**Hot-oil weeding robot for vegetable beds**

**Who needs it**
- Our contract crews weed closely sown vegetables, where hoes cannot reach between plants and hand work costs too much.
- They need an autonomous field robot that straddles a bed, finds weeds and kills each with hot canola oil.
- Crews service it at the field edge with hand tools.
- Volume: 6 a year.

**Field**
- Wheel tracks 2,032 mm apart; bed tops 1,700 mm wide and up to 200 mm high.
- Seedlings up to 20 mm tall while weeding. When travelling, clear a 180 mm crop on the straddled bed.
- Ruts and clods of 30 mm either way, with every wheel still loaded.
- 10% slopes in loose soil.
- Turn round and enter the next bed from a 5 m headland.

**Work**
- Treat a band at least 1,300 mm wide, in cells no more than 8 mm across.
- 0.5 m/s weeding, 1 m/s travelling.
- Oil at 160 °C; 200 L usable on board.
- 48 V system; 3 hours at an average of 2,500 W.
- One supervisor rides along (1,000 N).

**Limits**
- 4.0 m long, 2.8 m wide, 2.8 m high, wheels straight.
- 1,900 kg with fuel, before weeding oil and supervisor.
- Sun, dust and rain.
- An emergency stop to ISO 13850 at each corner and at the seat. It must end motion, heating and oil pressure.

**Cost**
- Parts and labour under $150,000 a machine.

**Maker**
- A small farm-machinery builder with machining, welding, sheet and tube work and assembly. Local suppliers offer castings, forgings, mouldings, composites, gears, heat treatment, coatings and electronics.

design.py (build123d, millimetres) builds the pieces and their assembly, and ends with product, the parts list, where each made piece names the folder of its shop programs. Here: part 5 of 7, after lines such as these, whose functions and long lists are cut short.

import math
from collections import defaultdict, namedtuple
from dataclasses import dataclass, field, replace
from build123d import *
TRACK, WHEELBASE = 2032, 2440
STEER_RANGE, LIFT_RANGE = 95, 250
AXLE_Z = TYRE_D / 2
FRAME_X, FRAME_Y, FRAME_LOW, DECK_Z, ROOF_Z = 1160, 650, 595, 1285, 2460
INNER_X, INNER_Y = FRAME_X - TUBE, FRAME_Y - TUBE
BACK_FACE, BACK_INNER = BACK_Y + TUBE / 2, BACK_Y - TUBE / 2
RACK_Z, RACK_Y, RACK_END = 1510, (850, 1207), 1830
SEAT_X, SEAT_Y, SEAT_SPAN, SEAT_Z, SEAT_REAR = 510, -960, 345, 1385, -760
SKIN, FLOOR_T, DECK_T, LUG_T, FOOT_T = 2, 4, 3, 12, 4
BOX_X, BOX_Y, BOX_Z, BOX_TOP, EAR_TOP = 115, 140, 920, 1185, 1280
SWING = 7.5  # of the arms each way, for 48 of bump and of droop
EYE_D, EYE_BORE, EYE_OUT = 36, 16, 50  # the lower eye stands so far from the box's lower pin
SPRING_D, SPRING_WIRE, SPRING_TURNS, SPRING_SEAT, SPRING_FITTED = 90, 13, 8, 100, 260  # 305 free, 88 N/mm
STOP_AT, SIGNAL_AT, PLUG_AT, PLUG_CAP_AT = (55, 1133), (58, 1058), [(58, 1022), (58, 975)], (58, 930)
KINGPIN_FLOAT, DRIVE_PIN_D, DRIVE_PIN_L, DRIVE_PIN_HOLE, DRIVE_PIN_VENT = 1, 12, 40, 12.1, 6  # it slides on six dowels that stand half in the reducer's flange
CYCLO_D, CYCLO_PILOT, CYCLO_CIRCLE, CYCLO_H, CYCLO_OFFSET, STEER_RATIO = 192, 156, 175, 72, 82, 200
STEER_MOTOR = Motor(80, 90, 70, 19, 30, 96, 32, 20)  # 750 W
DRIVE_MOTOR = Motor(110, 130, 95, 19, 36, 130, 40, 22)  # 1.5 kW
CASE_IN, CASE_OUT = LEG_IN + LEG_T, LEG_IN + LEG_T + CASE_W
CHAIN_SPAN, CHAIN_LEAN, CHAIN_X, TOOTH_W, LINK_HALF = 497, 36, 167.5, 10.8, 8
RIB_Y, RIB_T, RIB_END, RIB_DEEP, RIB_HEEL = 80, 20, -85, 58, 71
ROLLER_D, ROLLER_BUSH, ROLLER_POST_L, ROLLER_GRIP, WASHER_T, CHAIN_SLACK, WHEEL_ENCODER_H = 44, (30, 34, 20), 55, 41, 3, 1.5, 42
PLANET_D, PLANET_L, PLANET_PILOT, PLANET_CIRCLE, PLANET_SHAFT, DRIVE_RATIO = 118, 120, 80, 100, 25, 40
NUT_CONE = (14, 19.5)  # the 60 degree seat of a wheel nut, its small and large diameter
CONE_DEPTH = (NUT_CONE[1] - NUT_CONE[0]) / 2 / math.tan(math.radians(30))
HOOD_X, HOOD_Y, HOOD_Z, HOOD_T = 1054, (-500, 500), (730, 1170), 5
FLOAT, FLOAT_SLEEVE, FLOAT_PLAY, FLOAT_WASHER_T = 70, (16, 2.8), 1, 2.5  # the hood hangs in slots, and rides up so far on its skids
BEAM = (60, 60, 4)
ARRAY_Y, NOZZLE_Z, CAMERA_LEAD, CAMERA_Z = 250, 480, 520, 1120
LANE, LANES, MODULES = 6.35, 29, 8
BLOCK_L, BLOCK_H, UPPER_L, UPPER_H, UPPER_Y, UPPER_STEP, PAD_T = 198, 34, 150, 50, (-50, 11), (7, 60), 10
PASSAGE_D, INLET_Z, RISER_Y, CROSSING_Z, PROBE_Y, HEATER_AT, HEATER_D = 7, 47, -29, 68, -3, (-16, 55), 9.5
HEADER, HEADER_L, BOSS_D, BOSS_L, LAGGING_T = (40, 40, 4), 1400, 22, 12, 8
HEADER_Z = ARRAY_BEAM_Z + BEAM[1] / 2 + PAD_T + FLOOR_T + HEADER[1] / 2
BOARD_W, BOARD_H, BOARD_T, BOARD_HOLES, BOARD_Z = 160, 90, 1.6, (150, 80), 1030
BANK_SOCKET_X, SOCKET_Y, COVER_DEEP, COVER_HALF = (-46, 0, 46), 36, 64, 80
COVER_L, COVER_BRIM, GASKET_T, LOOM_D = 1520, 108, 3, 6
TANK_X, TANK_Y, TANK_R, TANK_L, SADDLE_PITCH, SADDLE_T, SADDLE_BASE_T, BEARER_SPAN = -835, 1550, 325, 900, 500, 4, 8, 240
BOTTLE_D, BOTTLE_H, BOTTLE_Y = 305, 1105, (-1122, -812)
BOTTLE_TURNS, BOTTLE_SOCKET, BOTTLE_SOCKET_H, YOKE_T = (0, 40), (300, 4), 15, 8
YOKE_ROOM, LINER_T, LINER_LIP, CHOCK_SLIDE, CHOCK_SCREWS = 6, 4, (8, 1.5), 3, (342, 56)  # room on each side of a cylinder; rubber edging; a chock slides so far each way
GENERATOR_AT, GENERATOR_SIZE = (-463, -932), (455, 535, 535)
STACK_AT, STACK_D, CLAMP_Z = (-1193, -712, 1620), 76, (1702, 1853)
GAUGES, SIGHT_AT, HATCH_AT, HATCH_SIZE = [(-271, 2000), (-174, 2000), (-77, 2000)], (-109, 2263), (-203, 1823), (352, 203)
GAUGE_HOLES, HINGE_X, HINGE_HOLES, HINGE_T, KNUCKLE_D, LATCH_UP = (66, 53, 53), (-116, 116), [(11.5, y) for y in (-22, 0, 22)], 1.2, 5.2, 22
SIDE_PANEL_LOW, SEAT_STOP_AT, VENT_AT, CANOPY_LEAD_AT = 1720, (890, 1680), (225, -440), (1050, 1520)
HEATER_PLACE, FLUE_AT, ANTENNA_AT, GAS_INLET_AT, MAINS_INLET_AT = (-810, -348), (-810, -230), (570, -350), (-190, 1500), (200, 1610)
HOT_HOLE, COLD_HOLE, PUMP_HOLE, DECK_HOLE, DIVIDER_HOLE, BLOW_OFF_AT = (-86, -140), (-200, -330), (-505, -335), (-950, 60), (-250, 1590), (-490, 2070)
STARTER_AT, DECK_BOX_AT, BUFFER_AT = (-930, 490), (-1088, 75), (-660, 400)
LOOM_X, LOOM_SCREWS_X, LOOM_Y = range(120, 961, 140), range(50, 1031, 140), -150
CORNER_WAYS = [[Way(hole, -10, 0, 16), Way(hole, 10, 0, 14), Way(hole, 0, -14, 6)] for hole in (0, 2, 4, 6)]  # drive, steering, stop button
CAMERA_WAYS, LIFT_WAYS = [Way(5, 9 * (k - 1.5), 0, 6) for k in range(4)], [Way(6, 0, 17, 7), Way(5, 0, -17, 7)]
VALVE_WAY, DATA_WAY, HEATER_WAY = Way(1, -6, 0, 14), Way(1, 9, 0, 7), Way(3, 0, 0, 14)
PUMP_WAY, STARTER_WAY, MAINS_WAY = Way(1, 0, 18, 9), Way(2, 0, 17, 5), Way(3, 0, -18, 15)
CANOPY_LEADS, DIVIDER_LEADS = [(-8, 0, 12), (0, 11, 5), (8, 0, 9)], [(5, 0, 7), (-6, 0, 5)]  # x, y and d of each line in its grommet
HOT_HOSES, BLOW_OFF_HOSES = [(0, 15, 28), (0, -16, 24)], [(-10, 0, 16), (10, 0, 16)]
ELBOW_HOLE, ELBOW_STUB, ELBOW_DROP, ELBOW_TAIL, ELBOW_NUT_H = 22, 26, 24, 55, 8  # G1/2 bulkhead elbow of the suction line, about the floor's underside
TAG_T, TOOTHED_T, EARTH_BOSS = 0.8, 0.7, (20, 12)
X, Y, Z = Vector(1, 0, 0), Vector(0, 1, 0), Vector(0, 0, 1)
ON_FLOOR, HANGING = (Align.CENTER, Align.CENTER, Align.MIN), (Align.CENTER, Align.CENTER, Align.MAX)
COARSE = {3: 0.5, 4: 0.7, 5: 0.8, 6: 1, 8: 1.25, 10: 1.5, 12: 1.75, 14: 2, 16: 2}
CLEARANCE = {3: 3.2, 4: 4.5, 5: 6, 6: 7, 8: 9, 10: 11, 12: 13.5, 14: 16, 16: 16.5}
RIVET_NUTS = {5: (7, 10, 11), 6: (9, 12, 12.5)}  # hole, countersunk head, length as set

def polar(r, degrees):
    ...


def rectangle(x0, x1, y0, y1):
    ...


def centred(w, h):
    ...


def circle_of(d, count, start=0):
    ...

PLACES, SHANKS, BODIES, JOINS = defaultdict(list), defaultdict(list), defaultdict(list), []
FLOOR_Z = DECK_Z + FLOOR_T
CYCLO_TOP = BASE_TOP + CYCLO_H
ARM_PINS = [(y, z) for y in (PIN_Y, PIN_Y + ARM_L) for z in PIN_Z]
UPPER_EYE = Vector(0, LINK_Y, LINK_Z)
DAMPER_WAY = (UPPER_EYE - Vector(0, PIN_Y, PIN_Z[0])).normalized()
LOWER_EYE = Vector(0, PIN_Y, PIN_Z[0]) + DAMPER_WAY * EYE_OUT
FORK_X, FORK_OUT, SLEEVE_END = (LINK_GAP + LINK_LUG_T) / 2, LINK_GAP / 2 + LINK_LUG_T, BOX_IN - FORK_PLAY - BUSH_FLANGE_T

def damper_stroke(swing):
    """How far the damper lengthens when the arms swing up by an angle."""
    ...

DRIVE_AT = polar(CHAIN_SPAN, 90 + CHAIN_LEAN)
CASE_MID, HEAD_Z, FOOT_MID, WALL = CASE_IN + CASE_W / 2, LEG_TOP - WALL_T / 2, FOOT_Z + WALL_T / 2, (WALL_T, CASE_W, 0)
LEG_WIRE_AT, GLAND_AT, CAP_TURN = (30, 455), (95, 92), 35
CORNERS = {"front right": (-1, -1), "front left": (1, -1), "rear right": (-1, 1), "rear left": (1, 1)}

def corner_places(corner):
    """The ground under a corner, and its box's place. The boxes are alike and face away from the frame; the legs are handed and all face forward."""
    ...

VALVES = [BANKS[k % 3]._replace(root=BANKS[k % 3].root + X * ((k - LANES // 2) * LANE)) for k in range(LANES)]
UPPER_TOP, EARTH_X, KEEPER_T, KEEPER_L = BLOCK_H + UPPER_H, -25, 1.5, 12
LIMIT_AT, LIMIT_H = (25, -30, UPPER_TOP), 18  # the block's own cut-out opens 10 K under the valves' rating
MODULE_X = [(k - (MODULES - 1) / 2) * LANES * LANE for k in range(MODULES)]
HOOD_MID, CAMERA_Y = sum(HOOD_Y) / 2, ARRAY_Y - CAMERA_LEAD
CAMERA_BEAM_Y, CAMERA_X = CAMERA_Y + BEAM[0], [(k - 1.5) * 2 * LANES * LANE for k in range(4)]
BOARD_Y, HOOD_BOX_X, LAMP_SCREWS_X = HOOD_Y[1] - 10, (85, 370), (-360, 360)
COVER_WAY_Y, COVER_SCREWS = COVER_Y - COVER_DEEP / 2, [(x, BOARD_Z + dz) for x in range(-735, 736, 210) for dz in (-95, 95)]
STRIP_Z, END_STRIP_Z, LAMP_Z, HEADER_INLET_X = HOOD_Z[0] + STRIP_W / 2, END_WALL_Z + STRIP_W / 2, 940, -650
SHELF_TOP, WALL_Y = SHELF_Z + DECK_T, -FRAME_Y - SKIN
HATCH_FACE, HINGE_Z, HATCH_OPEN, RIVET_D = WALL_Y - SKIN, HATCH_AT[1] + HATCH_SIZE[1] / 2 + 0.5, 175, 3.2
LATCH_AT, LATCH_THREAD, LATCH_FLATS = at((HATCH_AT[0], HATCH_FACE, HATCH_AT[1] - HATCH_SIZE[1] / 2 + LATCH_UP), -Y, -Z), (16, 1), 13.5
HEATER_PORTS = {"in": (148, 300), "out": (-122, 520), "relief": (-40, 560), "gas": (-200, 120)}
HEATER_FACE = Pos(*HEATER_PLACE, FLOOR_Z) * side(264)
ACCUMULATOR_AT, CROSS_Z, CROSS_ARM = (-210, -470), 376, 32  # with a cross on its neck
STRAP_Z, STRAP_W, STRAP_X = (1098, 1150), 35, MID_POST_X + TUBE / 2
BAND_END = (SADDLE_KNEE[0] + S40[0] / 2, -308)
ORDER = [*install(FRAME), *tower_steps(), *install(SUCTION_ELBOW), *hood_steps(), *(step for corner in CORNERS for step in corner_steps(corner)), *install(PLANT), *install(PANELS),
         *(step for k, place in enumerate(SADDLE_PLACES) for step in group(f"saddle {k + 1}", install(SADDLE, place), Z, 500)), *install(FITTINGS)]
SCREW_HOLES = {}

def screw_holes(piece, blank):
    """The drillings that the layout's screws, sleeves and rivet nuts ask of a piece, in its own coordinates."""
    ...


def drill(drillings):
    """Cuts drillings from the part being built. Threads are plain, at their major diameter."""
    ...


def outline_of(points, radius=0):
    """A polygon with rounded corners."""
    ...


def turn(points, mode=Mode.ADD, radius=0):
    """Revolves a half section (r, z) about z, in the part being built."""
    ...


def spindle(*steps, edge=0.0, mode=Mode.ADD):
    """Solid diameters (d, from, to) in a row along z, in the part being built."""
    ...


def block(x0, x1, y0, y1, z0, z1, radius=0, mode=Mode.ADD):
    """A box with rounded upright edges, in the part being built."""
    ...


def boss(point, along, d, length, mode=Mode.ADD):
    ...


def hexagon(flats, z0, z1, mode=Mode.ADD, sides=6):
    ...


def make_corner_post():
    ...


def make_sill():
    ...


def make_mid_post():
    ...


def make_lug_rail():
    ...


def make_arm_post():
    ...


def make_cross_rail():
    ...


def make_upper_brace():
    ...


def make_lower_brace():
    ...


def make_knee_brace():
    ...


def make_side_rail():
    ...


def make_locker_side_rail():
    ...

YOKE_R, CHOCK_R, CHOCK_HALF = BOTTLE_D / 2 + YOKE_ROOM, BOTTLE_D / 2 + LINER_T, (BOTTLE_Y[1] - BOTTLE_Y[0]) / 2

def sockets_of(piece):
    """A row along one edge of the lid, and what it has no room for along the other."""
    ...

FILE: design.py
def strap(r, corner, tail, ratchet):
    """Webbing round the -y side of a drum, from a corner and its mirror image; each tail has an eyelet 14 from its end."""
    x, y = corner
    touch = math.degrees(math.atan2(y, x) - math.acos(r / math.hypot(x, y)))
    with BuildPart() as part:
        with BuildSketch():
            with BuildLine():
                for t in (0, SKIN):
                    Polyline(polar(r + t, touch), (x + t, y), (x + t, y + tail))
                    RadiusArc(polar(r + t, touch), (0, -r - t), r + t)
                Line((x, y + tail), (x + SKIN, y + tail))
                mirror(about=Plane.YZ)
            make_face()
            with PolarLocations(r + 11, 1, ratchet):
                RectangleRounded(21, 80, 5)
        extrude(amount=STRAP_W / 2, both=True)
        boss((-x - SKIN, y + tail - 14, 0), X, CLEARANCE[6], 2 * (x + SKIN), Mode.SUBTRACT)
    return part.part


def make_tank_strap():
    return strap(TANK_R, (BAND_END[0], -BAND_END[1] - 16), 30, 0)


def make_propane_cylinder():
    r, shoulder = BOTTLE_D / 2, BOTTLE_H - 125
    with BuildPart() as part:
        with BuildSketch(Plane.XZ) as half:
            Polygon(*rectangle(0, r, 22, shoulder), align=None)
            fillet(half.vertices().group_by(Axis.X)[-1], 85)
        revolve(axis=Axis.Z)
        turn(rectangle(r - 12, r - 8, 0, 75))  # foot ring
        turn(rectangle(94, 97, shoulder - 10, BOTTLE_H))  # collar
        for z in (150, shoulder - 165):
            turn(rectangle(r - 0.8, r, z, z + 3), Mode.SUBTRACT)  # seams
        for x, y in circle_of(2, 6):
            boss((x * (r - 14), y * (r - 14), 20), (x, y, 0), 18, 10, Mode.SUBTRACT)
        extrude(Plane.XZ * outline_of(rectangle(-50, 50, BOTTLE_H - 85, BOTTLE_H - 35), 14), r, mode=Mode.SUBTRACT)  # hand hole
        block(-40, 40, -r, -70, shoulder + 1, shoulder + 9, mode=Mode.SUBTRACT)  # the collar's drain
        block(-60, 60, 0, r, shoulder + 10, BOTTLE_H, mode=Mode.SUBTRACT)
        spindle((32, shoulder - 2, shoulder + 70), (62, shoulder + 70, shoulder + 84))  # valve
        boss((0, 0, shoulder + 45), Y, 36, 70)
    return part.part


def liner(r, start, arc):
    """Rubber U-section that grips a plate's hollow edge of radius r."""
    (lip, wall), half = LINER_LIP, YOKE_T / 2
    section = [(r - LINER_T, half + wall), (r + lip, half + wall), (r + lip, half), (r, half)]
    with BuildPart() as part:
        revolve(Plane.XZ.rotated((0, 0, start)) * outline_of([*section, *((x, -z) for x, z in section[::-1])]), Axis.Z, arc)
    return part.part


def make_yoke_liner():
    return liner(YOKE_R, 0, 180)


def make_chock_liner():
    return liner(CHOCK_R, 47, 17)


def make_front_cylinder_strap():
    return strap(BOTTLE_D / 2, (STRAP_X, -FRAME_Y - BOTTLE_Y[0] - 6), 45, -38)


def make_rear_cylinder_strap():
    return strap(BOTTLE_D / 2, (STRAP_X, -FRAME_Y - BOTTLE_Y[1] - 6), 45, -38)


GENERATOR_HALF, GENERATOR_END, GENERATOR_H = GENERATOR_SIZE[0] / 2 - 6, GENERATOR_SIZE[1] / 2, GENERATOR_SIZE[2]
GENERATOR_PANEL = [(-165, 235), (-62, 235), (-38, 258), (175, 258), (175, 440), (-165, 440)]
GENERATOR_SCREWS = [*((x, 455) for x in (-160, 0, 160)), (178, 240), (-178, 82), (178, 82)]


def make_generator():
    with BuildPart() as part:
        extrude(Plane.YZ * outline_of([(-GENERATOR_END, 22), (GENERATOR_END, 22), (GENERATOR_END, 450), (GENERATOR_END - 55, GENERATOR_H), (55 - GENERATOR_END, GENERATOR_H), (-GENERATOR_END, 450)], 45), GENERATOR_HALF, both=True)
        fillet([e for f in part.faces().filter_by(Axis.X) for e in f.edges()], 22)
        block(-150, 150, -GENERATOR_END, GENERATOR_END, GENERATOR_H - 22, GENERATOR_H, mode=Mode.SUBTRACT)
        for s in (-1, 1):  # carrying handles
            block(-150, 150, s * GENERATOR_END - 85, s * GENERATOR_END + 85, 470, GENERATOR_H, mode=Mode.SUBTRACT)
            boss((-155, s * (GENERATOR_END - 52), 498), X, 28, 310)
        with BuildSketch(Plane.XZ.offset(GENERATOR_END - 52)):  # the front handle's oval pad
            with Locations((0, 498)):
                Ellipse(32, 15)
        extrude(amount=17)
        spindle((80, GENERATOR_H - 25, GENERATOR_H), edge=4)  # filler cap
        extrude(Plane.XZ.offset(GENERATOR_END - 16) * outline_of(rectangle(-194, 194, 66, 468), 16), 18)  # end cover
        for x, z in GENERATOR_SCREWS:
            boss((x, 4 - GENERATOR_END, z), -Y, 14, 6, Mode.SUBTRACT)
            boss((x, 4 - GENERATOR_END, z), -Y, 9, 3)
        extrude(Plane.XZ.offset(GENERATOR_END - 16) * outline_of(GENERATOR_PANEL, 10), 20, mode=Mode.SUBTRACT)
        with Locations((0, -GENERATOR_END, 90)), GridLocations(52, 1, 6, 1):
            Box(42, 16, 26, mode=Mode.SUBTRACT)  # air inlets
        for x, y in centred(360, 370):
            boss((x, y, 0), Z, 50, 30)
        boss((-GENERATOR_HALF + 10, 215, 330), -X, 44, 24)  # exhaust stub
        drill(screw_holes("Generator", part.part))
    return part.part


def generator_cover(s):
    with BuildPart() as part:
        face = Plane.YZ.offset(s * (GENERATOR_HALF + 3))
        extrude(face * outline_of([(-232, 85), (180, 85), (180, 470), (-215, 470), (-232, 420), (-190, 360), (-190, 170), (-232, 130)], 14), 3, both=True)
        extrude(face * outline_of(rectangle(-160, -15, 195, 385), 25), 3, both=True, mode=Mode.SUBTRACT)  # louvred opening
        with Locations((s * (GENERATOR_HALF + 3), -88, 290)):
            Box(6, 14, 192)
        with BuildSketch(face):  # louvre bars
            with Locations((-88, 290)), GridLocations(1, 30, 1, 5):
                Rectangle(150, 8)
        extrude(amount=2, both=True)
        extrude(face * outline_of(rectangle(10, 125, 336, 392), 8), 3 * s, mode=Mode.SUBTRACT)  # finger recess
    return part.part


def make_generator_right_cover():
    return generator_cover(-1)


def make_generator_left_cover():
    return generator_cover(1)


def make_generator_panel():
    face = 12 - GENERATOR_END
    with BuildPart() as part:
        extrude(Plane.XZ.offset(GENERATOR_END - 16) * outline_of(GENERATOR_PANEL, 10), 4)
        for x, z, d, h in ((-120, 285, 62, 16), (-132, 362, 40, 8), (-45, 402, 42, 10), (125, 400, 36, 10), (-30, 330, 56, 48), (45, 335, 62, 56), (135, 310, 22, 8), (130, 275, 22, 8)):
            boss((x, face, z), -Y, d, h)  # selector, starter, capped sockets, the two plugs, breakers
        block(-5, 90, face - 5, face, 385, 420)  # display
        block(-145, -118, face - 8, face, 395, 425)  # switch
    return part.part


def make_exhaust_stack():
    r, straight = STACK_D / 2, 440
    with BuildPart() as part:
        with BuildLine(Plane.XZ):
            rise = Line((0, 45), (0, straight))
            JernArc(rise @ 1, rise % 1, 130, 62)
        with BuildSketch(Plane.XY.offset(45)):
            Circle(r)
            Circle(r - 1.5, mode=Mode.SUBTRACT)
        sweep()
        split(bisect_by=Plane.YZ.offset(-r - 12))
        turn([(26, 0), (26, 15), (r, 45), (r - 1.5, 45), (24.5, 15), (24.5, 0)])
    return part.part


def make_stack_clamp():
    r = STACK_D / 2 + 4
    with BuildPart() as part:
        with BuildLine():
            Line((62, r), (0, r))
            ThreePointArc((0, r), (-r, 0), (0, -r))
            Line((0, -r), (62, -r))
        with BuildSketch(Plane((62, r, 0), z_dir=X)):
            Circle(4)
        sweep()
    return part.part


def make_seat():
    with BuildPart(mode=Mode.PRIVATE) as back:
        lean = Plane((0, 185, 100), x_dir=X, z_dir=(0, -math.cos(math.radians(8)), math.sin(math.radians(8))))
        extrude(lean * outline_of([(-215, 0), (215, 0), (250, 200), (195, 465), (-195, 465), (-250, 200)], 95), 75)
        fillet([e for f in back.faces().sort_by(SortBy.AREA)[-2:] for e in f.edges()], 28)
    with BuildPart() as part:
        block(-240, 240, -245, 200, 28, 140, 90)
        fillet([e for f in part.faces().filter_by(Axis.Z) for e in f.edges()], 34)
        with Locations((0, -30, 1012)):
            Sphere(890, rotation=(90, 0, 0), mode=Mode.SUBTRACT)  # the cushion's hollow
        with BuildSketch(Plane.XY.offset(101)):  # the cover's seams: one all round, one down each front corner
            add(outline_of(rectangle(-245, 245, -250, 205), 95))
            add(outline_of(rectangle(-238, 238, -243, 198), 88), mode=Mode.SUBTRACT)
        extrude(amount=3, mode=Mode.SUBTRACT)
        for s in (-1, 1):
            boss(Vector(s * 150, -155, 50) + polar(90, 270 + s * 45), Z, 5, 52, Mode.SUBTRACT)
        add(back.part)
        for s in (-1, 1):
            block(s * SEAT_SPAN / 2 - 16, s * SEAT_SPAN / 2 + 16, -200, 190, 0, 32)
        with BuildSketch(Plane.YZ.offset(212)):
            with Locations((40, 140)):
                RectangleRounded(230, 150, 45)
                RectangleRounded(194, 114, 27, mode=Mode.SUBTRACT)
        extrude(amount=18)  # hand rail
        drill(screw_holes("Seat", part.part))
    return part.part


def make_drive_pendant():
    with BuildPart() as part:
        block(-95, 95, -30, 30, 0, 38, 12)
        fillet(part.edges().group_by(Axis.Z)[-1], 9)
        with Locations((-55, 0)):
            spindle((44, 38, 46), (16, 46, 52), (30, 52, 62), edge=2)
    return part.part


def make_fire_extinguisher():
    with BuildPart(mode=Mode.PRIVATE) as bottle:
        spindle((84, 0, 290))
        fillet(bottle.edges().sort_by(Axis.Z)[-1], 34)
        spindle((88, 175, 195), (24, 195, 335))
        extrude(Plane.XZ * outline_of([(-45, 322), (16, 322), (16, 358), (4, 358)]), 9, both=True)  # lever
    with BuildPart() as part:
        block(-9, 11, -DECK_T, 0, -28, 318)
        block(-6, 11, -22, 0, 177, 193)
        with Locations((12, -54, 0)):
            add(bottle.part)
        drill(screw_holes("Fire extinguisher", part.part))
    return part.part


def make_light_bar():
    with BuildPart() as part:
        extrude(Plane.YZ * outline_of(rectangle(-92, -42, -12, 44), 10), 438, both=True)
        with Locations((0, -67, 44)), GridLocations(42, 1, 20, 1):
            Cone(8, 17, 8, align=HANGING, mode=Mode.SUBTRACT)  # reflectors
        for s in (-1, 1):
            block(s * 450 - 14, s * 450 + 14, -80, 16, 0, FOOT_T, 4)
            boss((s * 430, -67, 16), X * s, 30, 28)
        drill(screw_holes("Light bar", part.part))
    return part.part


def hanging_screen(piece, w, h, drop, tilt):
    """A flat unit on a ball mount under the roof."""
    with BuildPart() as part:
        spindle((22, -drop, -16), (70, -16, 0))
        extrude(Plane((0, 0, -drop), x_dir=X, z_dir=(0, *polar(1, -tilt))) * outline_of(centred(w, h), 12), 13, both=True)
        drill(screw_holes(piece, part.part))
    return part.part


def make_display():
    return hanging_screen("Display", 230, 100, 108, 25)


def make_tablet_cradle():
    return hanging_screen("Tablet cradle", 190, 150, 132, -30)


def make_canopy_junction_box():
    with BuildPart() as part:
        block(-65, 65, -40, 40, -85, 0, 8)
        for x in (-32, 32):
            boss((x, -40, -68), -Y, 20, 16)
        drill(screw_holes("Canopy junction box", part.part))
    return part.part


def make_satellite_antenna():
    with BuildPart() as part:
        spindle((120, 0, 30))
        fillet(part.edges().sort_by(Axis.Z)[-1], 14)
        drill(screw_holes("Satellite antenna", part.part))
    return part.part


# ================================================================ bought: fasteners
KEY_SIZE, FLATS = {3: 2.5, 4: 3, 5: 4, 6: 5, 8: 6, 10: 8, 12: 10, 14: 12}, {5: 8, 8: 13, 10: 16, 12: 18, 16: 24}
CAP_HEAD, BUTTON_HEAD = {3: 5.5, 4: 7, 6: 10, 8: 13, 10: 16, 12: 18, 14: 21}, {5: 9.5, 6: 10.5, 8: 14}
NUT_HEIGHTS = {5: (4.7, 6.2), 8: (6.8, 9.2), 10: (8.4, 11.4), 12: (10.8, 14.4), 16: (14.8, 19.6)}


def cap_screw(d, length):
    with BuildPart() as part:
        spindle((d, -length, 0), (CAP_HEAD[d], 0, d))
        hexagon(KEY_SIZE[d], 0.45 * d, d, Mode.SUBTRACT)
    return part.part


def button_screw(d, length):
    r, h = BUTTON_HEAD[d] / 2, 0.55 * d
    with BuildPart() as part:
        turn([(0, -length), (d / 2, -length), (d / 2, 0), (r, 0), (0.92 * r, 0.4 * h), (0.45 * r, h), (0, h)])
        hexagon(KEY_SIZE[d] - 1, 0.4 * h, h, Mode.SUBTRACT)
    return part.part


def hex_bolt(d, length):
    with BuildPart() as part:
        spindle((d, -length, 0))
        hexagon(FLATS[d], 0, 0.66 * d)
    return part.part


def set_screw(d, length):
    with BuildPart() as part:
        spindle((d, -length, 0), edge=0.6)
        hexagon(d / 2, -d / 2, 0, Mode.SUBTRACT)
    return part.part


def lock_nut(d):
    with BuildPart() as part:
        hexagon(FLATS[d], 0, NUT_HEIGHTS[d][0])
        spindle((0.9 * FLATS[d], *NUT_HEIGHTS[d]))
        Hole(d / 2)
    return part.part


def shoulder_screw(d, length, thread, thread_length, neck, head_h, socket_depth):
    """ISO 7379, with the shoulder's end on z = 0."""
    (neck_d, neck_l), relief, top = neck, length - 2, length + head_h
    with BuildPart() as part:
        spindle((d, 0, relief), (0.94 * d, relief, length), (1.5 * d, length, top))
        chamfer(part.edges().group_by(Axis.Z)[-1], 0.06 * d)
        chamfer(part.edges().group_by(Axis.Z)[0], 0.03 * d)
        spindle((thread, -thread_length, -neck_l), (neck_d, -neck_l, 0))
        chamfer(part.edges().group_by(Axis.Z)[0], 0.6 * COARSE[thread])
        hexagon(d / 2, top - socket_depth, top, Mode.SUBTRACT)
    return part.part


def dowel(d, length, lead):
    """ISO 8734, m6, placed by the end that is struck."""
    with BuildPart() as part:
        with Locations((0, 0, lead)):
            Cylinder(d / 2, length - lead, align=ON_FLOOR)
        fillet(part.edges().sort_by(Axis.Z)[-1], 0.08 * d)
        Cone(d / 2 - lead * math.tan(math.radians(15)), d / 2, lead, align=ON_FLOOR)
    return Pos(0, 0, -length) * part.part


def plain_ring(bore, d, t):
    with BuildPart() as part:
        turn(rectangle(bore / 2, d / 2, 0, t))
    return part.part


def rivet_nut(d):
    hole, head, length = RIVET_NUTS[d]
    neck = d / 2 + 0.3
    with BuildPart() as part:  # the collar that forms behind the wall is left off
        turn([(neck, 0), (head / 2, 0), (hole / 2, (hole - head) / 2), (hole / 2, -length), (d / 2, -length), (d / 2, -d), (neck, -d)])
    return part.part


def make_rivet_nut_m5():
    return rivet_nut(5)


def make_rivet_nut_m6():
    return rivet_nut(6)


def make_button_screw_m5x12():
    return button_screw(5, 12)


def make_button_screw_m5x16():
    return button_screw(5, 16)


def make_button_screw_m5x20():
    return button_screw(5, 20)


def make_button_screw_m6x12():
    return button_screw(6, 12)


def make_button_screw_m6x16():
    return button_screw(6, 16)


def make_button_screw_m8x30():
    return button_screw(8, 30)


def make_cap_screw_m3x6():
    return cap_screw(3, 6)


def make_cap_screw_m4x12():
    return cap_screw(4, 12)


def make_cap_screw_m4x40():
    return cap_screw(4, 40)


def make_cap_screw_m6x12():
    return cap_screw(6, 12)


def make_cap_screw_m6x16():
    return cap_screw(6, 16)


def make_cap_screw_m6x20():
    return cap_screw(6, 20)


def make_cap_screw_m6x25():
    return cap_screw(6, 25)


def make_cap_screw_m6x30():
    return cap_screw(6, 30)


def make_cap_screw_m6x70():
    return cap_screw(6, 70)


def make_cap_screw_m6x75():
    return cap_screw(6, 75)


def make_cap_screw_m6x85():
    return cap_screw(6, 85)


def make_cap_screw_m8x16():
    return cap_screw(8, 16)


def make_cap_screw_m8x20():
    return cap_screw(8, 20)


def make_cap_screw_m8x25():
    return cap_screw(8, 25)


def make_cap_screw_m8x30():
    return cap_screw(8, 30)


def make_cap_screw_m8x40():
    return cap_screw(8, 40)


def make_cap_screw_m8x60():
    return cap_screw(8, 60)


def make_cap_screw_m8x90():
    return cap_screw(8, 90)


def make_cap_screw_m8x150():
    return cap_screw(8, 150)


def make_cap_screw_m10x25():
    return cap_screw(10, 25)


def make_cap_screw_m10x30():
    return cap_screw(10, 30)


def make_cap_screw_m10x60():
    return cap_screw(10, 60)


def make_cap_screw_m10x70():
    return cap_screw(10, 70)


def make_cap_screw_m12x25():
    return cap_screw(12, 25)


def make_cap_screw_m12x35():
    return cap_screw(12, 35)


def make_cap_screw_m12x45():
    return cap_screw(12, 45)


def make_cap_screw_m12x55():
    return cap_screw(12, 55)


def make_cap_screw_m14x25():
    return cap_screw(14, 25)


def make_hex_bolt_m8x35():
    return hex_bolt(8, 35)


def make_lock_nut_m5():
    return lock_nut(5)


def make_lock_nut_m8():
    return lock_nut(8)


def make_lock_nut_m10():
    return lock_nut(10)


def make_lock_nut_m12():
    return lock_nut(12)


def make_lock_nut_m16():
    return lock_nut(16)


def make_set_screw_m6x8():
    return set_screw(6, 8)


def make_set_screw_m12x12():
    return set_screw(12, 12)


def make_wheel_nut_m12():
    """The large end of the wheel's seat lies on z = 0."""
    with BuildPart() as part:
        turn([(0, -CONE_DEPTH), (NUT_CONE[0] / 2, -CONE_DEPTH), (NUT_CONE[1] / 2, 0), (NUT_CONE[1] / 2, 1.5), (0, 1.5)])
        hexagon(21, 1.5, 13)
        Hole(6)
    return part.part


def make_drive_pin():
    return dowel(DRIVE_PIN_D, DRIVE_PIN_L, 2.5)


def make_damper_bolt():
    return shoulder_screw(EYE_BORE, 2 * FORK_OUT, 12, 18, (9.57, 4), 10, 6.6)


def make_dowel_8x30():
    return dowel(8, 30, 1.6)


def make_dowel_10x30():
    return dowel(10, 30, 2)


def make_large_washer_m8():
    return plain_ring(8.4, 24, SKIN)


def make_large_washer_m10():
    return plain_ring(10.5, 30, FLOAT_WASHER_T)


def make_large_washer_m12():
    return plain_ring(13, 37, WASHER_T)


def make_toothed_washer_m6():
    return plain_ring(6.4, 11, TOOTHED_T)  # without its teeth


# ================================================================ the product
def copies(piece, shape):
    """A piece at all its places; the copies share one solid."""
    COPIES[piece] = [Part(shape.wrapped.Moved(place.wrapped)) for place in PLACES[piece]]
    return COPIES[piece]


def touching_joins():
    """The layout's joins, between the copies that touch."""
    joined = {piece for copy, other, _ in JOINS for piece in (copy.rpartition("-")[0], other)}
    solids = {f"{piece}-{k + 1}": solid for piece in joined for k, solid in enumerate(COPIES[piece])}
    boxes = {name: solid.bounding_box(optimal=False) for name, solid in solids.items()}

    def touch(a, b):
        shared = sorted(min(p, q) - max(m, n) for m, p, n, q in zip(boxes[a].min, boxes[a].max, boxes[b].min, boxes[b].max))
        return shared[0] > -0.3 and shared[1] > 1 and solids[a].distance_to(solids[b]) < 0.3

    return [[copy, f"{other}-{k + 1}", kind] for copy, other, kind in JOINS for k in range(len(PLACES[other])) if touch(copy, f"{other}-{k + 1}")]


def male(thread, length, shoulder=0):
    return {"male": True, "d": thread[0], "pitch": thread[1], "from": [0, 0, -shoulder], "to": [0, 0, -shoulder - length]}


def female(thread, start, end):
    return {"male": False, "d": thread[0], "pitch": thread[1], "from": [round(v, 3) for v in start], "to": [round(v, 3) for v in end]}


def threads_of(drillings):
    return [female(h.thread, h.at, h.at + h.along * h.thread_depth) for h in drillings if h.thread]


def made(piece, material, finish, *threads):
    threads = [*threads, *threads_of(SCREW_HOLES.get(piece, ()))]
    return {piece: {"folder": piece.lower().replace(" ", "_"), "material": material, "finish": finish, **({"threads": threads} if threads else {})}}


def bought(piece, name, material, finish, grams, *threads):
    threads = [*threads, *threads_of(SCREW_HOLES.get(piece, ()))]
    return {piece: {"bought": name, "material": material, "finish": finish, "grams": grams, **({"threads": threads} if threads else {})}}


def corner_motion():
    """Joints, couples and drives of the four corners."""
    joints, couples, drives, joins = [], [], [], []
    for n, (corner, (sx, sy)) in enumerate(CORNERS.items(), 1):
        x, y = sx * TRACK / 2, sy * WHEELBASE / 2
        box, leg, steering, wheel, shaft = (f"{corner} {word}" for word in ("box", "leg", "steering", "wheel", "sprocket"))
        steering_rotor, drive_rotor, drive_axis = f"{corner} steering rotor", f"{corner} drive rotor", [x, y + DRIVE_AT[0], AXLE_Z + DRIVE_AT[1]]
        joints += [
            {"name": steering, "type": "hinge", "on": box, "moves": leg, "at": [x, y, BOX_Z], "axis": [0, 0, 1], "range": [-STEER_RANGE, STEER_RANGE]},
            {"name": steering_rotor, "type": "hinge", "on": box, "moves": steering_rotor, "at": [x, y - sy * CYCLO_OFFSET, CYCLO_TOP], "axis": [0, 0, 1]},
            {"name": wheel, "type": "hinge", "on": leg, "moves": wheel, "at": [x, y, AXLE_Z], "axis": [1, 0, 0]},
            {"name": shaft, "type": "hinge", "on": leg, "moves": shaft, "at": drive_axis, "axis": [1, 0, 0]},
            {"name": drive_rotor, "type": "hinge", "on": leg, "moves": drive_rotor, "at": drive_axis, "axis": [1, 0, 0]},
        ]
        couples += [
            {"follows": steering_rotor, "drive": steering, "ratio": STEER_RATIO, "between": [f"Steering reducer input-{n}", f"Steering reducer output-{n}"], "unit": True},
            {"follows": shaft, "drive": wheel, "between": [f"Drive sprocket-{n}", f"Wheel sprocket-{n}"], "belt": f"Drive chain-{n}"},
            {"follows": drive_rotor, "drive": shaft, "ratio": DRIVE_RATIO, "between": [f"Drive reducer input-{n}", f"Drive reducer output-{n}"], "unit": True},
        ]
        drives += [  # 2.4 N m x 200 x 0.85, and 4.8 N m x 40 x 2.5 x 0.88; the gearbox gives 173 and 330 N m of its 230 and 368, the chain pulls 5.5 and 10.5 kN of its 57.8
            {"joint": steering, "by": [f"Steering motor stator-{n}", f"Steering motor rotor-{n}"], "rated": 400, "peak": 900, "speed": 30, "brake": True},
            {"joint": wheel, "by": [f"Drive motor stator-{n}", f"Drive motor rotor-{n}"], "rated": 420, "peak": 800, "speed": 180, "brake": True},
        ]
        joins += [[f"{a}-{n}", f"{b}-{n}", "press"] for a, b in (
            ("Steering motor rotor", "Steering reducer input"), ("Drive motor rotor", "Drive reducer input"), ("Steering encoder hub", "Steering reducer output"),
            ("Wheel encoder hub", "Axle"), ("Flange bearing inner ring", "Drive reducer output"))]
        joins += [[f"Axle-{n}", f"Taper bearing cone-{2 * n - 1}", "press"], [f"Axle-{n}", f"Wheel hub-{n}", "press"]]
    return joints, couples, drives, joins


def suspension():
    """Each box rides on a parallelogram of arms, and a coil-over damper stands between the lower arms and the tower."""
    joints, loops, stops, springs = [], [], [], []
    for n, (corner, (_, sy)) in enumerate(CORNERS.items(), 1):
        lower, upper, box, damper, rod, swing = (f"{corner} {word}" for word in ("lower arms", "upper arms", "box", "damper", "damper rod", "suspension"))
        points = [*((0, y, z) for y, z in ARM_PINS), LOWER_EYE, UPPER_EYE, *(LOWER_EYE + DAMPER_WAY * (SPRING_SEAT + k * SPRING_FITTED) for k in (0, 1))]
        box_low, box_high, frame_low, frame_high, foot, head, *seats = (list((corner_places(corner)[1] * Pos(p)).position) for p in points)
        across = [sy, 0, 0]
        joints += [
            {"name": swing, "type": "hinge", "on": "frame", "moves": lower, "at": frame_low, "axis": across, "range": [-SWING, SWING], "holds_by": "load"},
            {"name": box, "type": "hinge", "on": lower, "moves": box, "at": box_low, "axis": across},
            {"name": upper, "type": "hinge", "on": "frame", "moves": upper, "at": frame_high, "axis": across},
            {"name": damper, "type": "hinge", "on": lower, "moves": damper, "at": foot, "axis": across},
            {"name": rod, "type": "slide", "on": damper, "moves": rod, "at": foot, "axis": [0, -sy * DAMPER_WAY.Y, DAMPER_WAY.Z], "range": [damper_stroke(SWING), damper_stroke(-SWING)]},
        ]
        loops += [{"between": [upper, box], "at": box_high, "axis": across}, {"between": [rod, "frame"], "at": head, "axis": across}]
        stops += [{"joint": swing, "at": end, "between": [f"Damper rod-{n}", f"Damper body-{n}"]} for end in (-SWING, SWING)]
        springs.append({"copy": f"Suspension spring-{n}", "from": [damper, seats[0]], "to": [rod, seats[1]]})
    return joints, {"loops": loops, "stops": stops, "springs": springs}


def hatch_joints():
    return [{"name": "hatch", "type": "hinge", "on": "frame", "moves": "hatch", "at": [HATCH_AT[0], HATCH_FACE - KNUCKLE_D / 2, HINGE_Z], "axis": [-1, 0, 0], "range": [0, HATCH_OPEN],
             "after": {"latch": 90}, "holds_by": "hand"},
            {"name": "latch", "type": "hinge", "on": "hatch", "moves": "latch", "at": list(LATCH_AT.position), "axis": [0, -1, 0], "range": [0, 90], "holds_by": ["Latch knob-1", "Latch barrel-1"]}]


def steer(front_angle, rear_angle):
    return {f"{corner} steering": rear_angle if sy > 0 else front_angle for corner, (_, sy) in CORNERS.items()}


# ================================================================ cables and hoses
# Each line is a cable with all its cores, a loom or a hose, and ends on its socket or port without plug, hose end or ties
RUN_Z, LOOSE = HOOD_Z[1] + 30, 1000  # where looms run under the deck; the bend of a cable that hangs freely
BRAID, LAGGED, EARTH = "stainless steel", "#a5482e rubber", "#6fae2a plastic"  # lagged: PTFE hose in a glass-fibre and silicone sleeve


def on(place, *points, body="frame"):
    return [(body, (place * Pos(p)).position) for p in points]


def on_hood(*points):
    return on(Location(), *points, body="hood")


def socket(piece, k, n=0, out=55):
    """A unit's socket, and the corner that a lead turns in front of it."""
    x, y, z = sockets_of(piece)[k]
    return on(PLACES[piece][n], (x, y, z), (x, y, z + out))


def cable(d, *route, bend=0, finish="black rubber"):
    """A cable along corners, each a point of the frame or (body, point), rounded to its bend."""
    route = [p if isinstance(p, tuple) and len(p) == 2 else ("frame", Vector(p)) for p in route]
    legs = [b[1] - a[1] for a, b in zip(route, route[1:])]
    turns = [0, *(math.tan(math.radians(a.get_angle(b)) / 2) + 1e-6 for a, b in zip(legs, legs[1:])), 0]
    room = [leg.length / (a + b) if a + b else math.inf for leg, a, b in zip(legs, turns, turns[1:])]
    through = [(*route[0], legs[0])]
    for k in range(1, len(legs)):
        setback = turns[k] * min(max(bend, 4 * d), room[k - 1], room[k])
        through += [(route[k][0], route[k][1] + leg.normalized() * s * setback, leg) for s, leg in ((-1, legs[k - 1]), (1, legs[k]))]
    through.append((*route[-1], legs[-1]))
    through = [p for p, following in zip(through, [*through[1:], None]) if following is None or (following[1] - p[1]).length > 1]
    return {"d": d, "finish": finish, "through": [[body, [round(v, 2) for v in p], [round(v, 4) for v in leg.normalized()]] for body, p, leg in through]}


def down_loom(start, way, z=RUN_Z):
    """From a socket on the gear plate down through its hole in the loom seal."""
    x, y = LOOM_X[way.hole] + way.dx, LOOM_Y + way.dy
    return [*start, start[-1][1] - Z * 110, (x, y, FLOOR_Z + 60), (x, y, z)]


def jumper(d, a, b):
    return cable(d, *a, *b[::-1])

def corner_cables(corner, first, ways):
    """Two hybrid cables from the corner's controllers to its box, its stop button's cable from the safety relay, and the leads in box and leg."""
    (sx, sy), (ground, box) = CORNERS[corner], corner_places(corner)
    hand, leg, found = sx * sy, f"{corner} leg", []

    def on_box(*points):
        return on(box, *points, body=f"{corner} box")

    starts = [socket("Motor controller", 1, first, 80), socket("Motor controller", 1, first + 1, 80), socket("Safety relay", 8 + first // 2, out=45)]
    for start, (x, z), way, drop, out in zip(starts, [*PLUG_AT, SIGNAL_AT], ways, (0, 17, -12), (32, 32, 16)):
        beside_box, end = hand * (BOX_X + 28), 15 if way.d > 6 else 10
        slack = on(box, *((beside_box + hand * dx, y, h - drop) for dx, y, h in ((37, 720, RUN_Z + 12), (37, 620, RUN_Z + 12), (0, 480, 1070))))
        loop = on_box(*((beside_box, y, h - drop) for y, h in ((350, 1085), (90, 1230), (-50, 1270))),
                      (beside_box, -172 - drop, 1150 - 2 * drop), (x + hand * 75, -BOX_Y - out, z), (x + hand * end, -BOX_Y - out, z))
        found.append(cable(way.d, *down_loom(start, way, RUN_Z + 12 - drop), *slack, *loop, bend=70))
    (x, z), face = PLUG_CAP_AT, -BOX_Y - SKIN - 4
    found.append(cable(2, *on_box((x, face, PLUG_AT[1][1] - 16), (x, face, z + 15))))  # the cap's cord

    def on_leg(*points):
        return on(ground * Pos(0, 0, AXLE_Z), *((sx * x, y, z) for x, y, z in points), body=leg)

    # drive, brake, motor encoder and wheel encoder pass the hollow reducer and kingpin, free to twist
    (x, drive_z), (_, steer_z) = PLUG_AT
    back, m = 16 - BOX_Y, DRIVE_MOTOR
    for d, (dx, dy), along, r in ((11, (0, -5), m.body / 2, m.flange / 2), (5, (-9, 3), m.body + m.brake / 2, m.flange / 2 - 4), (5, (0, 8), m.body + m.brake + m.encoder / 2, m.flange / 2 - 11), (5, (9, 3), 0, 0)):
        bx, by = -hand * dx, -sy * dy
        head = on_box((x + bx / 2, back, drive_z - by / 2), (x + bx / 2, -80, drive_z - by / 2), (x + bx / 2, -62, 1105), (bx, by, 1105), (bx, by, 1045))
        if along:
            ends = [(-along, *(Vector(DRIVE_AT) + Vector(polar(reach, CHAIN_LEAN))))[:3] for reach in (84, r)]
            past_rib = min(-along, RIB_END - 25)
            tail = on_leg((dx, dy, 520), (dx, dy, 452), (past_rib, dy, 452), (past_rib, -RIB_Y - 35, 452), (-along, -175, 452), *ends)
        else:
            tail = on_leg((dx, dy, 520), (dx, dy, LEG_WIRE_AT[1]), (60, *LEG_WIRE_AT), (CASE_MID, *LEG_WIRE_AT), (CASE_MID, *GLAND_AT), (CASE_OUT + 55, *GLAND_AT),
                          *((CASE_OUT + out, *polar(reach, CAP_TURN)) for out, reach in ((55, 95), (30, 70), (30, 42))))
        found.append(cable(d, *head, *tail))
    m = STEER_MOTOR
    for d, dz, r, h in ((9, -3, m.flange / 2, m.body / 2), (5, 5, m.flange / 2 - 4, m.body + m.brake / 2), (5, 5, m.flange / 2 - 11, m.body + m.brake + m.encoder / 2)):
        found.append(cable(d, *on_box((x, back, steer_z + dz), (x, -100, steer_z + dz), (90, -50, 1000 + 2 * dz), (90, CYCLO_OFFSET, CYCLO_TOP + h), (r, CYCLO_OFFSET, CYCLO_TOP + h))))
    return found + [cable(5, *on_box((x - 7, back, steer_z), (x - 7, -100, steer_z), (0, -100, CYCLO_TOP + 12), (0, -38, CYCLO_TOP + 12))),
                    cable(4, *on_box(*((x, y, z) for (x, z), y in ((SIGNAL_AT, -128), (SIGNAL_AT, -92), (STOP_AT, -86), (STOP_AT, -106)))))]


def lift_loop(start, way, end, low=800):
    """A loom from the locker through the hood's roof, with the slack for the lift, and up into a box."""
    *down, (x, y, z) = down_loom(start, way, 1080)
    return cable(way.d, *down, (x, y, z), *on_hood((x, y, low), (end, -140, low), (end, -140, CAMERA_Z - 40)))


def hood_cables():
    low_box, mains_box = (Vector(x, CAMERA_BEAM_Y + BEAM[0] / 2 + 80, CAMERA_Z) for x in HOOD_BOX_X)
    way_y, face = COVER_WAY_Y, BOARD_Y - BOARD_T
    found = [lift_loop(socket("Stop contactor", 6), VALVE_WAY, low_box.X), lift_loop(socket("Timing controller", 2), DATA_WAY, low_box.X - 30, 780),
             lift_loop(socket("Heater controller", 1), HEATER_WAY, mains_box.X)]
    for k, (x, place) in enumerate(zip(MODULE_X, PLACES["Valve block"])):
        fan = X * (13 * (k - (MODULES - 1) / 2))
        found.append(cable(LOOM_D, *on_hood(low_box + fan + Z * 25, low_box + fan + (0, 250, 25), (x, 400, CAMERA_Z + 25), (x, way_y, CAMERA_Z + 25), (x, way_y, BOARD_Z + SOCKET_Y + 16), (x, face, BOARD_Z + SOCKET_Y))))
        for n, dx in enumerate(BANK_SOCKET_X):  # a loom along the terminals of each bank
            valve = VALVES[n]
            end = valve.root + valve.out * (valve.reach + 17) + X.cross(valve.out) * math.copysign(12 + LOOM_D / 2, valve.out.Y)
            riser = BLOCK_L / 2 + 25 + 8 * n
            found.append(cable(LOOM_D, *on(place, end, (riser, end.Y, end.Z), (riser, -45, end.Z + 40), (riser, -45, 290), body="hood"),
                               *on_hood((x + dx, way_y, 860), (x + dx, way_y, BOARD_Z - SOCKET_Y - 16), (x + dx, face, BOARD_Z - SOCKET_Y))))
        tag = PLACES["Earth tag"][k + 1]
        found.append(cable(3, *on(tag, (16, 0, 2.1), (36, 0, 2.1), (36, 0, 405), body="hood"), *on_hood(mains_box + fan + (0, 200, -148), mains_box + fan + (0, 120, -18), mains_box + fan - Z * 18), finish=EARTH))
        for dz, lead in ((-25, [(UPPER_L / 2 + 6, *HEATER_AT), (UPPER_L / 2 + 30, *HEATER_AT), (UPPER_L / 2 + 30, HEATER_AT[0], 460)]), (-10, [(0, PROBE_Y, UPPER_TOP + 22), (0, PROBE_Y, UPPER_TOP + 35), (25, PROBE_Y, UPPER_TOP + 60), (25, PROBE_Y, 470)]),
                         (-2, [Vector(LIMIT_AT) + p for p in ((7.5, 0, 10), (35, 0, 10), (35, 0, 390))])):
            found.append(cable(3, *on(place, *lead, body="hood"), *on_hood(mains_box + fan + (0, 200, dz - 130), mains_box + fan + (0, 120, dz), mains_box + fan + Z * dz), bend=40, finish=BRAID))
    found.append(cable(4, *on(PLACES["Earth tag"][0], (16, 0, 2.1), (50, 0, 2.1), (50, 0, 45), body="hood"), *on_hood(mains_box + (100, -35, -15), mains_box + (57, -35, -15)), finish=EARTH))
    over_beam = CAMERA_Z + BEAM[1] / 2 + 8
    for k, (x, way) in enumerate(zip(CAMERA_X, CAMERA_WAYS)):
        lane, y, port = LOOM_X[way.hole] + way.dx, CAMERA_Y - 96 + 7 * k, socket("Vision computer", k + 2)
        found.append(cable(way.d, *port, (lane, LOOM_Y, port[1][1].Z), (lane, LOOM_Y, 1080),
                           *on_hood((lane, LOOM_Y, 800), (lane - 130, LOOM_Y, 800), (lane - 130, LOOM_Y, over_beam), (lane - 130, CAMERA_Y, over_beam), (lane - 130, y, CAMERA_Z), (x, y, CAMERA_Z), (x, CAMERA_Y - 43, CAMERA_Z))))
    for k, lamp in enumerate(PLACES["Bed lamp"]):  # ahead of the cameras, clear of the hot hoses
        ahead, x, y = CAMERA_Y - 120 + 10 * k, -22 - 12 * k, low_box.Y - 25 - 15 * k
        found.append(cable(6, *on(lamp, (-750, 0, 15), (-790, 0, 15), body="hood"),
                           *on_hood((-790, ahead, CAMERA_Z - 45), (-790, ahead, CAMERA_Z + 15), (x, ahead, CAMERA_Z + 15), (x, CAMERA_Y, over_beam), (x, y, over_beam), (x, y, CAMERA_Z - 20), (low_box.X - 52, y, CAMERA_Z - 20))))
    return found + [cable(5, *on(PLACES["Pressure sensor"][0], (0, 0, 80), (0, 0, 240), body="hood"), *on_hood(low_box + (0, 150, -20), low_box - Z * 20))]


def locker_cables():
    def converter(k):
        return socket("Power converter", k, out=45 + 6 * k)

    def relay(k):
        return socket("Safety relay", k, out=30 + 6 * k)

    plus, switched = socket("Battery", 0, out=52), socket("Battery isolator", 1, out=70)
    found = [cable(14, *plus, Vector(*tuple(switched[1][1])[:2], plus[1][1].Z), *switched[::-1]), jumper(14, socket("Battery isolator", 0, out=70), socket("Main contactor", 0)),
             cable(14, *socket("Battery", 1, out=52), *socket("Main contactor", 1, out=120)[::-1]),
             jumper(5, relay(4), socket("Heater controller", 2, out=40)), jumper(5, relay(5), socket("Timing controller", 7, out=80)),
             cable(4, *on(PLACES["Earth tag"][-1], (16, 0, 2.1), (40, 0, 2.1), (70, 0, 100)), *socket("Heater controller", 3, out=30)[::-1], finish=EARTH)]
    found += [jumper(11, socket("Main contactor", 2, out=45 + 5 * n), socket("Motor controller", 0, n)) for n in range(8)]
    found += [jumper(5, socket("Motor controller", 2, n, 25), socket("Motor controller", 2, n + 1, 25)) for n in range(7)]
    found += [jumper(10, socket("Charger", 1, out=180), socket("Battery", 2)), jumper(11, socket("Main contactor", 3), converter(0)),
              jumper(5, socket("Safety relay", 0, out=30), socket("Main contactor", 4, out=30)), jumper(5, socket("Safety relay", 2), socket("Motor controller", 2, 0)),
              jumper(5, socket("Timing controller", 6), socket("Motor controller", 2, 7)), jumper(7, converter(6), socket("Safety relay", 1)),
              jumper(7, converter(7), socket("Timing controller", 0, out=100)), jumper(7, converter(8), socket("Vision computer", 0, out=190)),
              jumper(6, socket("Vision computer", 1, out=150), socket("Timing controller", 1)),
              jumper(5, on(PLACES["Stop button"][-1], (0, 0, -36), (0, 0, -90)), socket("Safety relay", 3, out=140)),
              cable(5, *converter(2), (*VENT_AT, 1700), (*VENT_AT, SHELF_TOP + 120))]
    # The stop contactor's coils; its three poles, for valves, lift and dump valve; and the lift's way on to its drivers
    found += [jumper(5, socket("Safety relay", 13, out=70), socket("Stop contactor", 1, out=70)), jumper(14, converter(3), socket("Stop contactor", 2, out=60)),
              jumper(7, converter(1), socket("Stop contactor", 4, out=45)), jumper(5, socket("Power converter", 9, out=35), socket("Stop contactor", 3, out=30)),
              jumper(7, socket("Stop contactor", 5, out=75), socket("Timing controller", 8, out=100))]
    for k, (actuator, way) in enumerate(zip(PLACES["Lift actuator"], LIFT_WAYS)):
        found.append(cable(way.d, *down_loom(socket("Timing controller", 4 - k), way, RUN_Z + 55), *on(actuator, (-130, 55, 0), (-130, -36, 0), (-72, -36, 0))))
    return found


def plant_cables():
    heater, deck, level, low = PLACES["Oil heater"][0], PLACES["Junction box"][-1], PLACES["Level switch"][0], RUN_Z + 22
    (burner_y, _, burner_d), (dump_y, _, dump_d) = DIVIDER_LEADS
    beside_starter, on_deck = STARTER_AT[0] + 162, DECK_Z + DECK_T + 3

    def divider(dy):
        return [(x, DIVIDER_HOLE[0] + dy, DIVIDER_HOLE[1]) for x in (20, -70)]

    def over_deck(dx, dy):
        x, y, z = DECK_HOLE[0] + dx, DECK_HOLE[1] + dy, DECK_Z + 52 + dx
        return [(x, y, low), (x, y, z), (DECK_BOX_AT[0] + 40, y, z)]

    return [
        cable(burner_d, *socket("Safety relay", 6, out=130), *divider(burner_y), *on(heater, (330, 60, 700), (250, 60, 700))),
        cable(dump_d, *socket("Stop contactor", 0), (70, -180, DIVIDER_HOLE[1]), *divider(dump_y), *on(PLACES["Dump valve"][0], (-110, 0, -170), (-110, 0, 28), (-50, 0, 28))),
        cable(PUMP_WAY.d, *down_loom(socket("Power converter", 4, out=69), PUMP_WAY, low), (200, -40, low), *over_deck(0, 10)),
        cable(STARTER_WAY.d, *down_loom(socket("Safety relay", 7, out=72), STARTER_WAY, low), (300, -60, low), *over_deck(8, 0)),
        cable(9, *on(PLACES["Oil pump"][0], (-150, 0, 95), (-205, 0, 95)), (*PUMP_HOLE, FLOOR_Z + 95), (*PUMP_HOLE, low), *over_deck(0, -10)),
        cable(12, *on(deck, (35, 0, 80), (35, 0, 170)), *on(PLACES["Pump control box"][0], (-60, -190, 170), (-60, -104, 170))),
        # The burner's interlock: level switch, the starter's auxiliary contact and flow switch, in series
        cable(5, *on(level, (0, 0, 22), (0, 0, 70)), (beside_starter, TANK_Y + 60, RACK_Z - 35), (beside_starter, RACK_Y[0] - 50, RACK_Z - 35), (beside_starter, INNER_Y - 30, on_deck),
              (beside_starter, DECK_BOX_AT[1] + 35, on_deck), *on(deck, (35, -130, 3), (35, -85, 30), (35, -40, 30))),
        cable(5, *on(heater, (250, -2, 200), (305, -2, 200), (305, -2, low - FLOOR_Z)), *over_deck(-8, 0)),
        cable(5, *on(PLACES["Flow switch"][0], (0, 55, 40), (0, 130, 40), (0, 130, -14))),
    ]


def outside_cables():
    (x, z), (mains_x, mains_z), radio, roof_box = CANOPY_LEAD_AT, MAINS_INLET_AT, PLACES["Radio case"][0], PLACES["Canopy junction box"][0]
    generator, under_roof = PLACES["Generator"][0], ROOF_Z - 12
    return [
        cable(15, *on(generator, (-30, -292, 302), (-30, -292, 255)), (-440, -1250, 1150), (-385, -1262, 1075), (-14, -1298, 1217), (122, -1252, 1255), (178, -1150, 1300), (mains_x, -900, 1450),
              (mains_x, -760, mains_z), (mains_x, -480, mains_z), *socket("Charger", 0, out=190)[::-1], bend=130),
        cable(15, *down_loom(socket("Heater controller", 0), MAINS_WAY), (-290, -550, RUN_Z), (-290, -550, 1000), (-250, -1170, 1000), (-285, -1272, 1050), (-392, -1272, 1125),
              *on(generator, (45, -298, 255), (45, -298, 304))),
        cable(12, *on(radio, (64, -112, 70), (64, -175, 70)), (890, -690, 1892), (1000, -690, 1724), (x - 8, -715, z), (x - 8, -560, z), *socket("Timing controller", 5, out=150)[::-1], bend=60),
        cable(5, *on(radio, (76, -112, 70), (76, -175, 70)), (900, -690, 1900), (1010, -690, 1730), (x, -715, z + 11), (x, -560, z + 11), *socket("Safety relay", 12, out=160)[::-1], bend=60),  # the radio stop
        cable(12, *on(radio, (-150, -112, 70), (-150, -190, 70)), (720, -690, 1950), (855, -690, 1865), (905, -690, 1700), (915, -700, 1540),
              *on(PLACES["Drive pendant"][0], (300, 40, 40), (170, 10, 30), (125, 0, 20), (95, 0, 20)), bend=LOOSE),
        cable(9, *socket("Power converter", 5, out=130), (700, -300, 1580), (x + 8, -560, z), (x + 8, -700, z), (INNER_X - 12, -662, 1640), (INNER_X - 12, -662, under_roof - 50), (INNER_X - 12, -720, under_roof),
              (INNER_X - 12, -1100, under_roof), *on(roof_box, (0, 80, -12), (0, 40, -12))),
        cable(8, *on(roof_box, (-32, -56, -68), (-32, -90, -68)), (70, -1280, 2300), (-5, -1262, 2300), (-5, -1292, 2385), *on(PLACES["Light bar"][0], (-520, -60, 16), (-458, -67, 16)), bend=LOOSE),
        *(cable(5, *on(roof_box, (32, -56, -68), (32, -80, -68)), *on(PLACES[screen][0], (0, -65, -40), (0, -11, -40))) for screen in ("Display", "Tablet cradle")),
        cable(5, (*ANTENNA_AT, ROOF_Z + SKIN), (*ANTENNA_AT, under_roof - 12), (INNER_X - 8, BACK_INNER - 8, under_roof - 12), (INNER_X - 8, BACK_INNER - 8, SHELF_TOP + 50), *on(radio, (120, 170, 50), (120, 112, 50))),
    ]


def hoses():
    heater, pump, sieve, accumulator = (PLACES[name][0] for name in ("Oil heater", "Oil pump", "Oil filter", "Accumulator"))
    (x, z), port = GAS_INLET_AT, HEADER_Z + HEADER[1] / 2 + BOSS_L
    hot_x, ((out_y, out_d), (back_y, back_d)) = HOT_HOLE[0], ((HOT_HOLE[1] + dy, d) for _, dy, d in HOT_HOSES)
    buffer, elbow, blow_z = PLACES["Buffer vessel"][0], PLACES["Suction elbow"][0], BLOW_OFF_AT[1]

    def gas_line(s):
        return [(x, -740, z + 7 * s), (x, -590, z + 7 * s), *on(heater, (360, -242, 120 + 7 * s), (305, -200, 120 + 7 * s), (264, -200, 120 + 7 * s))]

    def blow_off(start, k):
        (dx, _, d), riser = BLOW_OFF_HOSES[k], start[-1][1]
        return cable(d, *start, (riser.X, riser.Y, blow_z), *((BLOW_OFF_AT[0] + dx, y, blow_z) for y in (-170, 60)), *on(buffer, (3 * dx, 0, 520), (3 * dx, 0, 344)), finish=LAGGED)

    rear_bottle, front_bottle = (on(place, (0, 70, BOTTLE_H - 80), (0, 115, BOTTLE_H - 80)) for place in PLACES["Propane cylinder"])
    return [
        cable(48, STACK_AT, (*STACK_AT[:2], 1420), *on(PLACES["Generator"][0], (-330, 215, 330), (-GENERATOR_HALF - 14, 215, 330)), bend=190, finish="grey steel"),
        cable(24, *on(PLACES["Tank valve"][0], (0, 0, 140), (0, 0, 215)), (-1080, 1000, 1325), (-1180, 680, 1300), (-1180, 214, 1250), (-1180, -170, RUN_Z + 3), (-1000, COLD_HOLE[1], RUN_Z + 3),
              (COLD_HOLE[0] - 240, COLD_HOLE[1], RUN_Z + 3), *on(elbow, (2 * ELBOW_TAIL, 0, ELBOW_DROP), (ELBOW_TAIL, 0, ELBOW_DROP)), finish="#b9ab92 plastic"),
        # The returning oil keeps the pump's head hot, so the tank's plastic hose ends under the floor and a braided PTFE hose goes on
        cable(18, *on(elbow, (0, 0, -ELBOW_STUB)), (*COLD_HOLE, FLOOR_Z + 100), *on(pump, (130, -57, 100)), finish=BRAID),
        cable(12, *front_bottle, (130, -985, 1745), (225, -960, 1745), (225, -950, 1645), (0, -967, 1625), (x, -940, 1560), *gas_line(-1)),
        cable(12, *rear_bottle, (x, -697, 1660), (x, -830, 1640), (x, -830, z + 7), *gas_line(1)),
        # Pump, heater, filter, accumulator; lagged hoses, slack for the lift, lead to one end of the header and from the other back to the pump
        cable(18, *on(pump, (130, 0, 170), (130, 0, 300)), *on(PLACES["Flow switch"][0], (0, 0, 80)), finish=BRAID),
        cable(18, *on(HEATER_FACE, HEATER_PORTS["out"]), *on(sieve, (0, 0, 520), (0, 0, 344)), finish=BRAID),
        cable(18, *on(sieve, (0, 76, 300), (0, 140, 300), (0, 140, 470)), *on(accumulator, (0, 0, 470), (0, 0, 394)), finish=BRAID),
        cable(out_d, *on(accumulator, (CROSS_ARM, 0, CROSS_Z), (hot_x - accumulator.position.X, 0, CROSS_Z)), (hot_x, out_y, FLOOR_Z + CROSS_Z), (hot_x, out_y, 1040),
              *on_hood((hot_x, out_y, 730), (-400, -20, 730), (HEADER_INLET_X, 65, 930), (HEADER_INLET_X, ARRAY_Y, 930), (HEADER_INLET_X, ARRAY_Y, port + 31)), finish=LAGGED),
        cable(back_d, *on_hood((-HEADER_INLET_X, ARRAY_Y, port + 56), (-HEADER_INLET_X, ARRAY_Y, 860), (-HEADER_INLET_X, 10, 730), (150, -20, 700), (hot_x, back_y, 700)),
              (hot_x, back_y, 1040), *on(pump, (hot_x - pump.position.X, back_y - pump.position.Y, 100), (172, 20, 100)), finish=LAGGED),
        # Relief valve and dump valve blow off into the buffer vessel, and that into the tank, under its oil
        blow_off(on(PLACES["Relief valve"][0], (0, 36, 35)), 0),
        blow_off(on(PLACES["Dump valve"][0], (0, 0, 56), (0, 0, 123)), 1),
        cable(18, *on(buffer, (0, 94, 50), (0, 300, 50)), *on(PLACES["Tank check valve"][0], (0, 0, 140), (0, 0, 56)), finish=BRAID),
        *(cable(3, *on(dial, (0, 0, -30), (0, 0, -90 - 10 * k)), *on(heater, (300, -214 + 10 * k, 711), (250, -214 + 10 * k, 711)), finish="copper") for k, dial in enumerate(PLACES["Large gauge"] + PLACES["Panel gauge"])),
    ]


def cables():
    corners = zip(("front right", "rear right", "rear left", "front left"), range(0, 8, 2), CORNER_WAYS)  # with its first controller
    return [*(c for corner in corners for c in corner_cables(*corner)), *hood_cables(), *locker_cables(), *plant_cables(), *outside_cables(), *hoses()]


STEEL, WHITE, ALUMINIUM, SHEET_ALUMINIUM, STAINLESS = "structural steel S355", "#f0f0f2 paint", "aluminium 6061-T6", "aluminium 5052-H32", "stainless steel 304"
RUBBER = "rubber NBR"
TURNED_STEEL, AXLE_STEEL, NOZZLE_STEEL = "steel C45", "alloy steel 42CrMo4", "stainless steel 303"
STEER_MOTOR_NAME = "brushless servo motor 48 V 750 W, 2.4 N m, 3000 rpm, 80 flange, with spring brake 4 N m and encoder"
DRIVE_MOTOR_NAME = "brushless servo motor 48 V 1500 W, 4.8 N m, 3000 rpm, 110 flange, with spring brake 8 N m and encoder"
CYCLO_NAME = "hollow-shaft cycloidal reducer 200 to 1, 450 N m, 1100 N m peak, bore 34"
PLANET_NAME = "planetary gearbox 120, two stages, 40 to 1, 230 N m, long keyed shaft 25"
RAIL_NAME = "profile rail 25, 660 long, with two standard carriages, 26.5 kN"
ACTUATOR_NAME = "electric linear actuator 24 V, 1500 N, 12 mm/s, stroke 250, self-locking, with potentiometer and end switches"
VALVE_NAME = "cartridge solenoid valve 24 V 2.4 W, normally shut, 3 ms, 180 C, M8 x 0.75, FKM O-rings on its 3 mm nose and under its hexagon, with slip-on coil"
UCFL_NAME = "oval flanged bearing unit UCFL205, shaft 25, bolts 99 apart"
HINGE_NAME = "butt hinge 60 x 40 x 1.2, steel, 3 screws a leaf, 10 kg a pair"
LATCH_NAME = "quarter-turn cam latch 16 with wing knob, cranked cam 30 for a grip of 4"
DAMPER_NAME = "coil-over damper, eyes 16, stroke 78, with end stops, preload collar and spring 13 x 90, 305 free, 88 N/mm"
TANK_NAME = "horizontal sprayer tank 250 L with vented lid, for canola oil"
GENERATOR_NAME = "portable inverter generator 120 V 3900 W with breakers, fuelled"
COPIES = {}

if __name__ == "__main__":
    assembly = Compound(children=[
        *copies("Corner post", make_corner_post()),  # Corner post
        *copies("Sill", make_sill()),  # Sill
        *copies("Mid post", make_mid_post()),  # Mid post
        *copies("Lug rail", make_lug_rail()),  # Lug rail
        *copies("Arm post", make_arm_post()),  # Arm post
        *copies("Cross rail", make_cross_rail()),  # Cross rail
        *copies("Upper brace", make_upper_brace()),  # Upper brace
        *copies("Lower brace", make_lower_brace()),  # Lower brace
        *copies("Knee brace", make_knee_brace()),  # Knee brace
        *copies("Side rail", make_side_rail()),  # Side rail
        *copies("Locker side rail", make_locker_side_rail()),  # Locker side rail
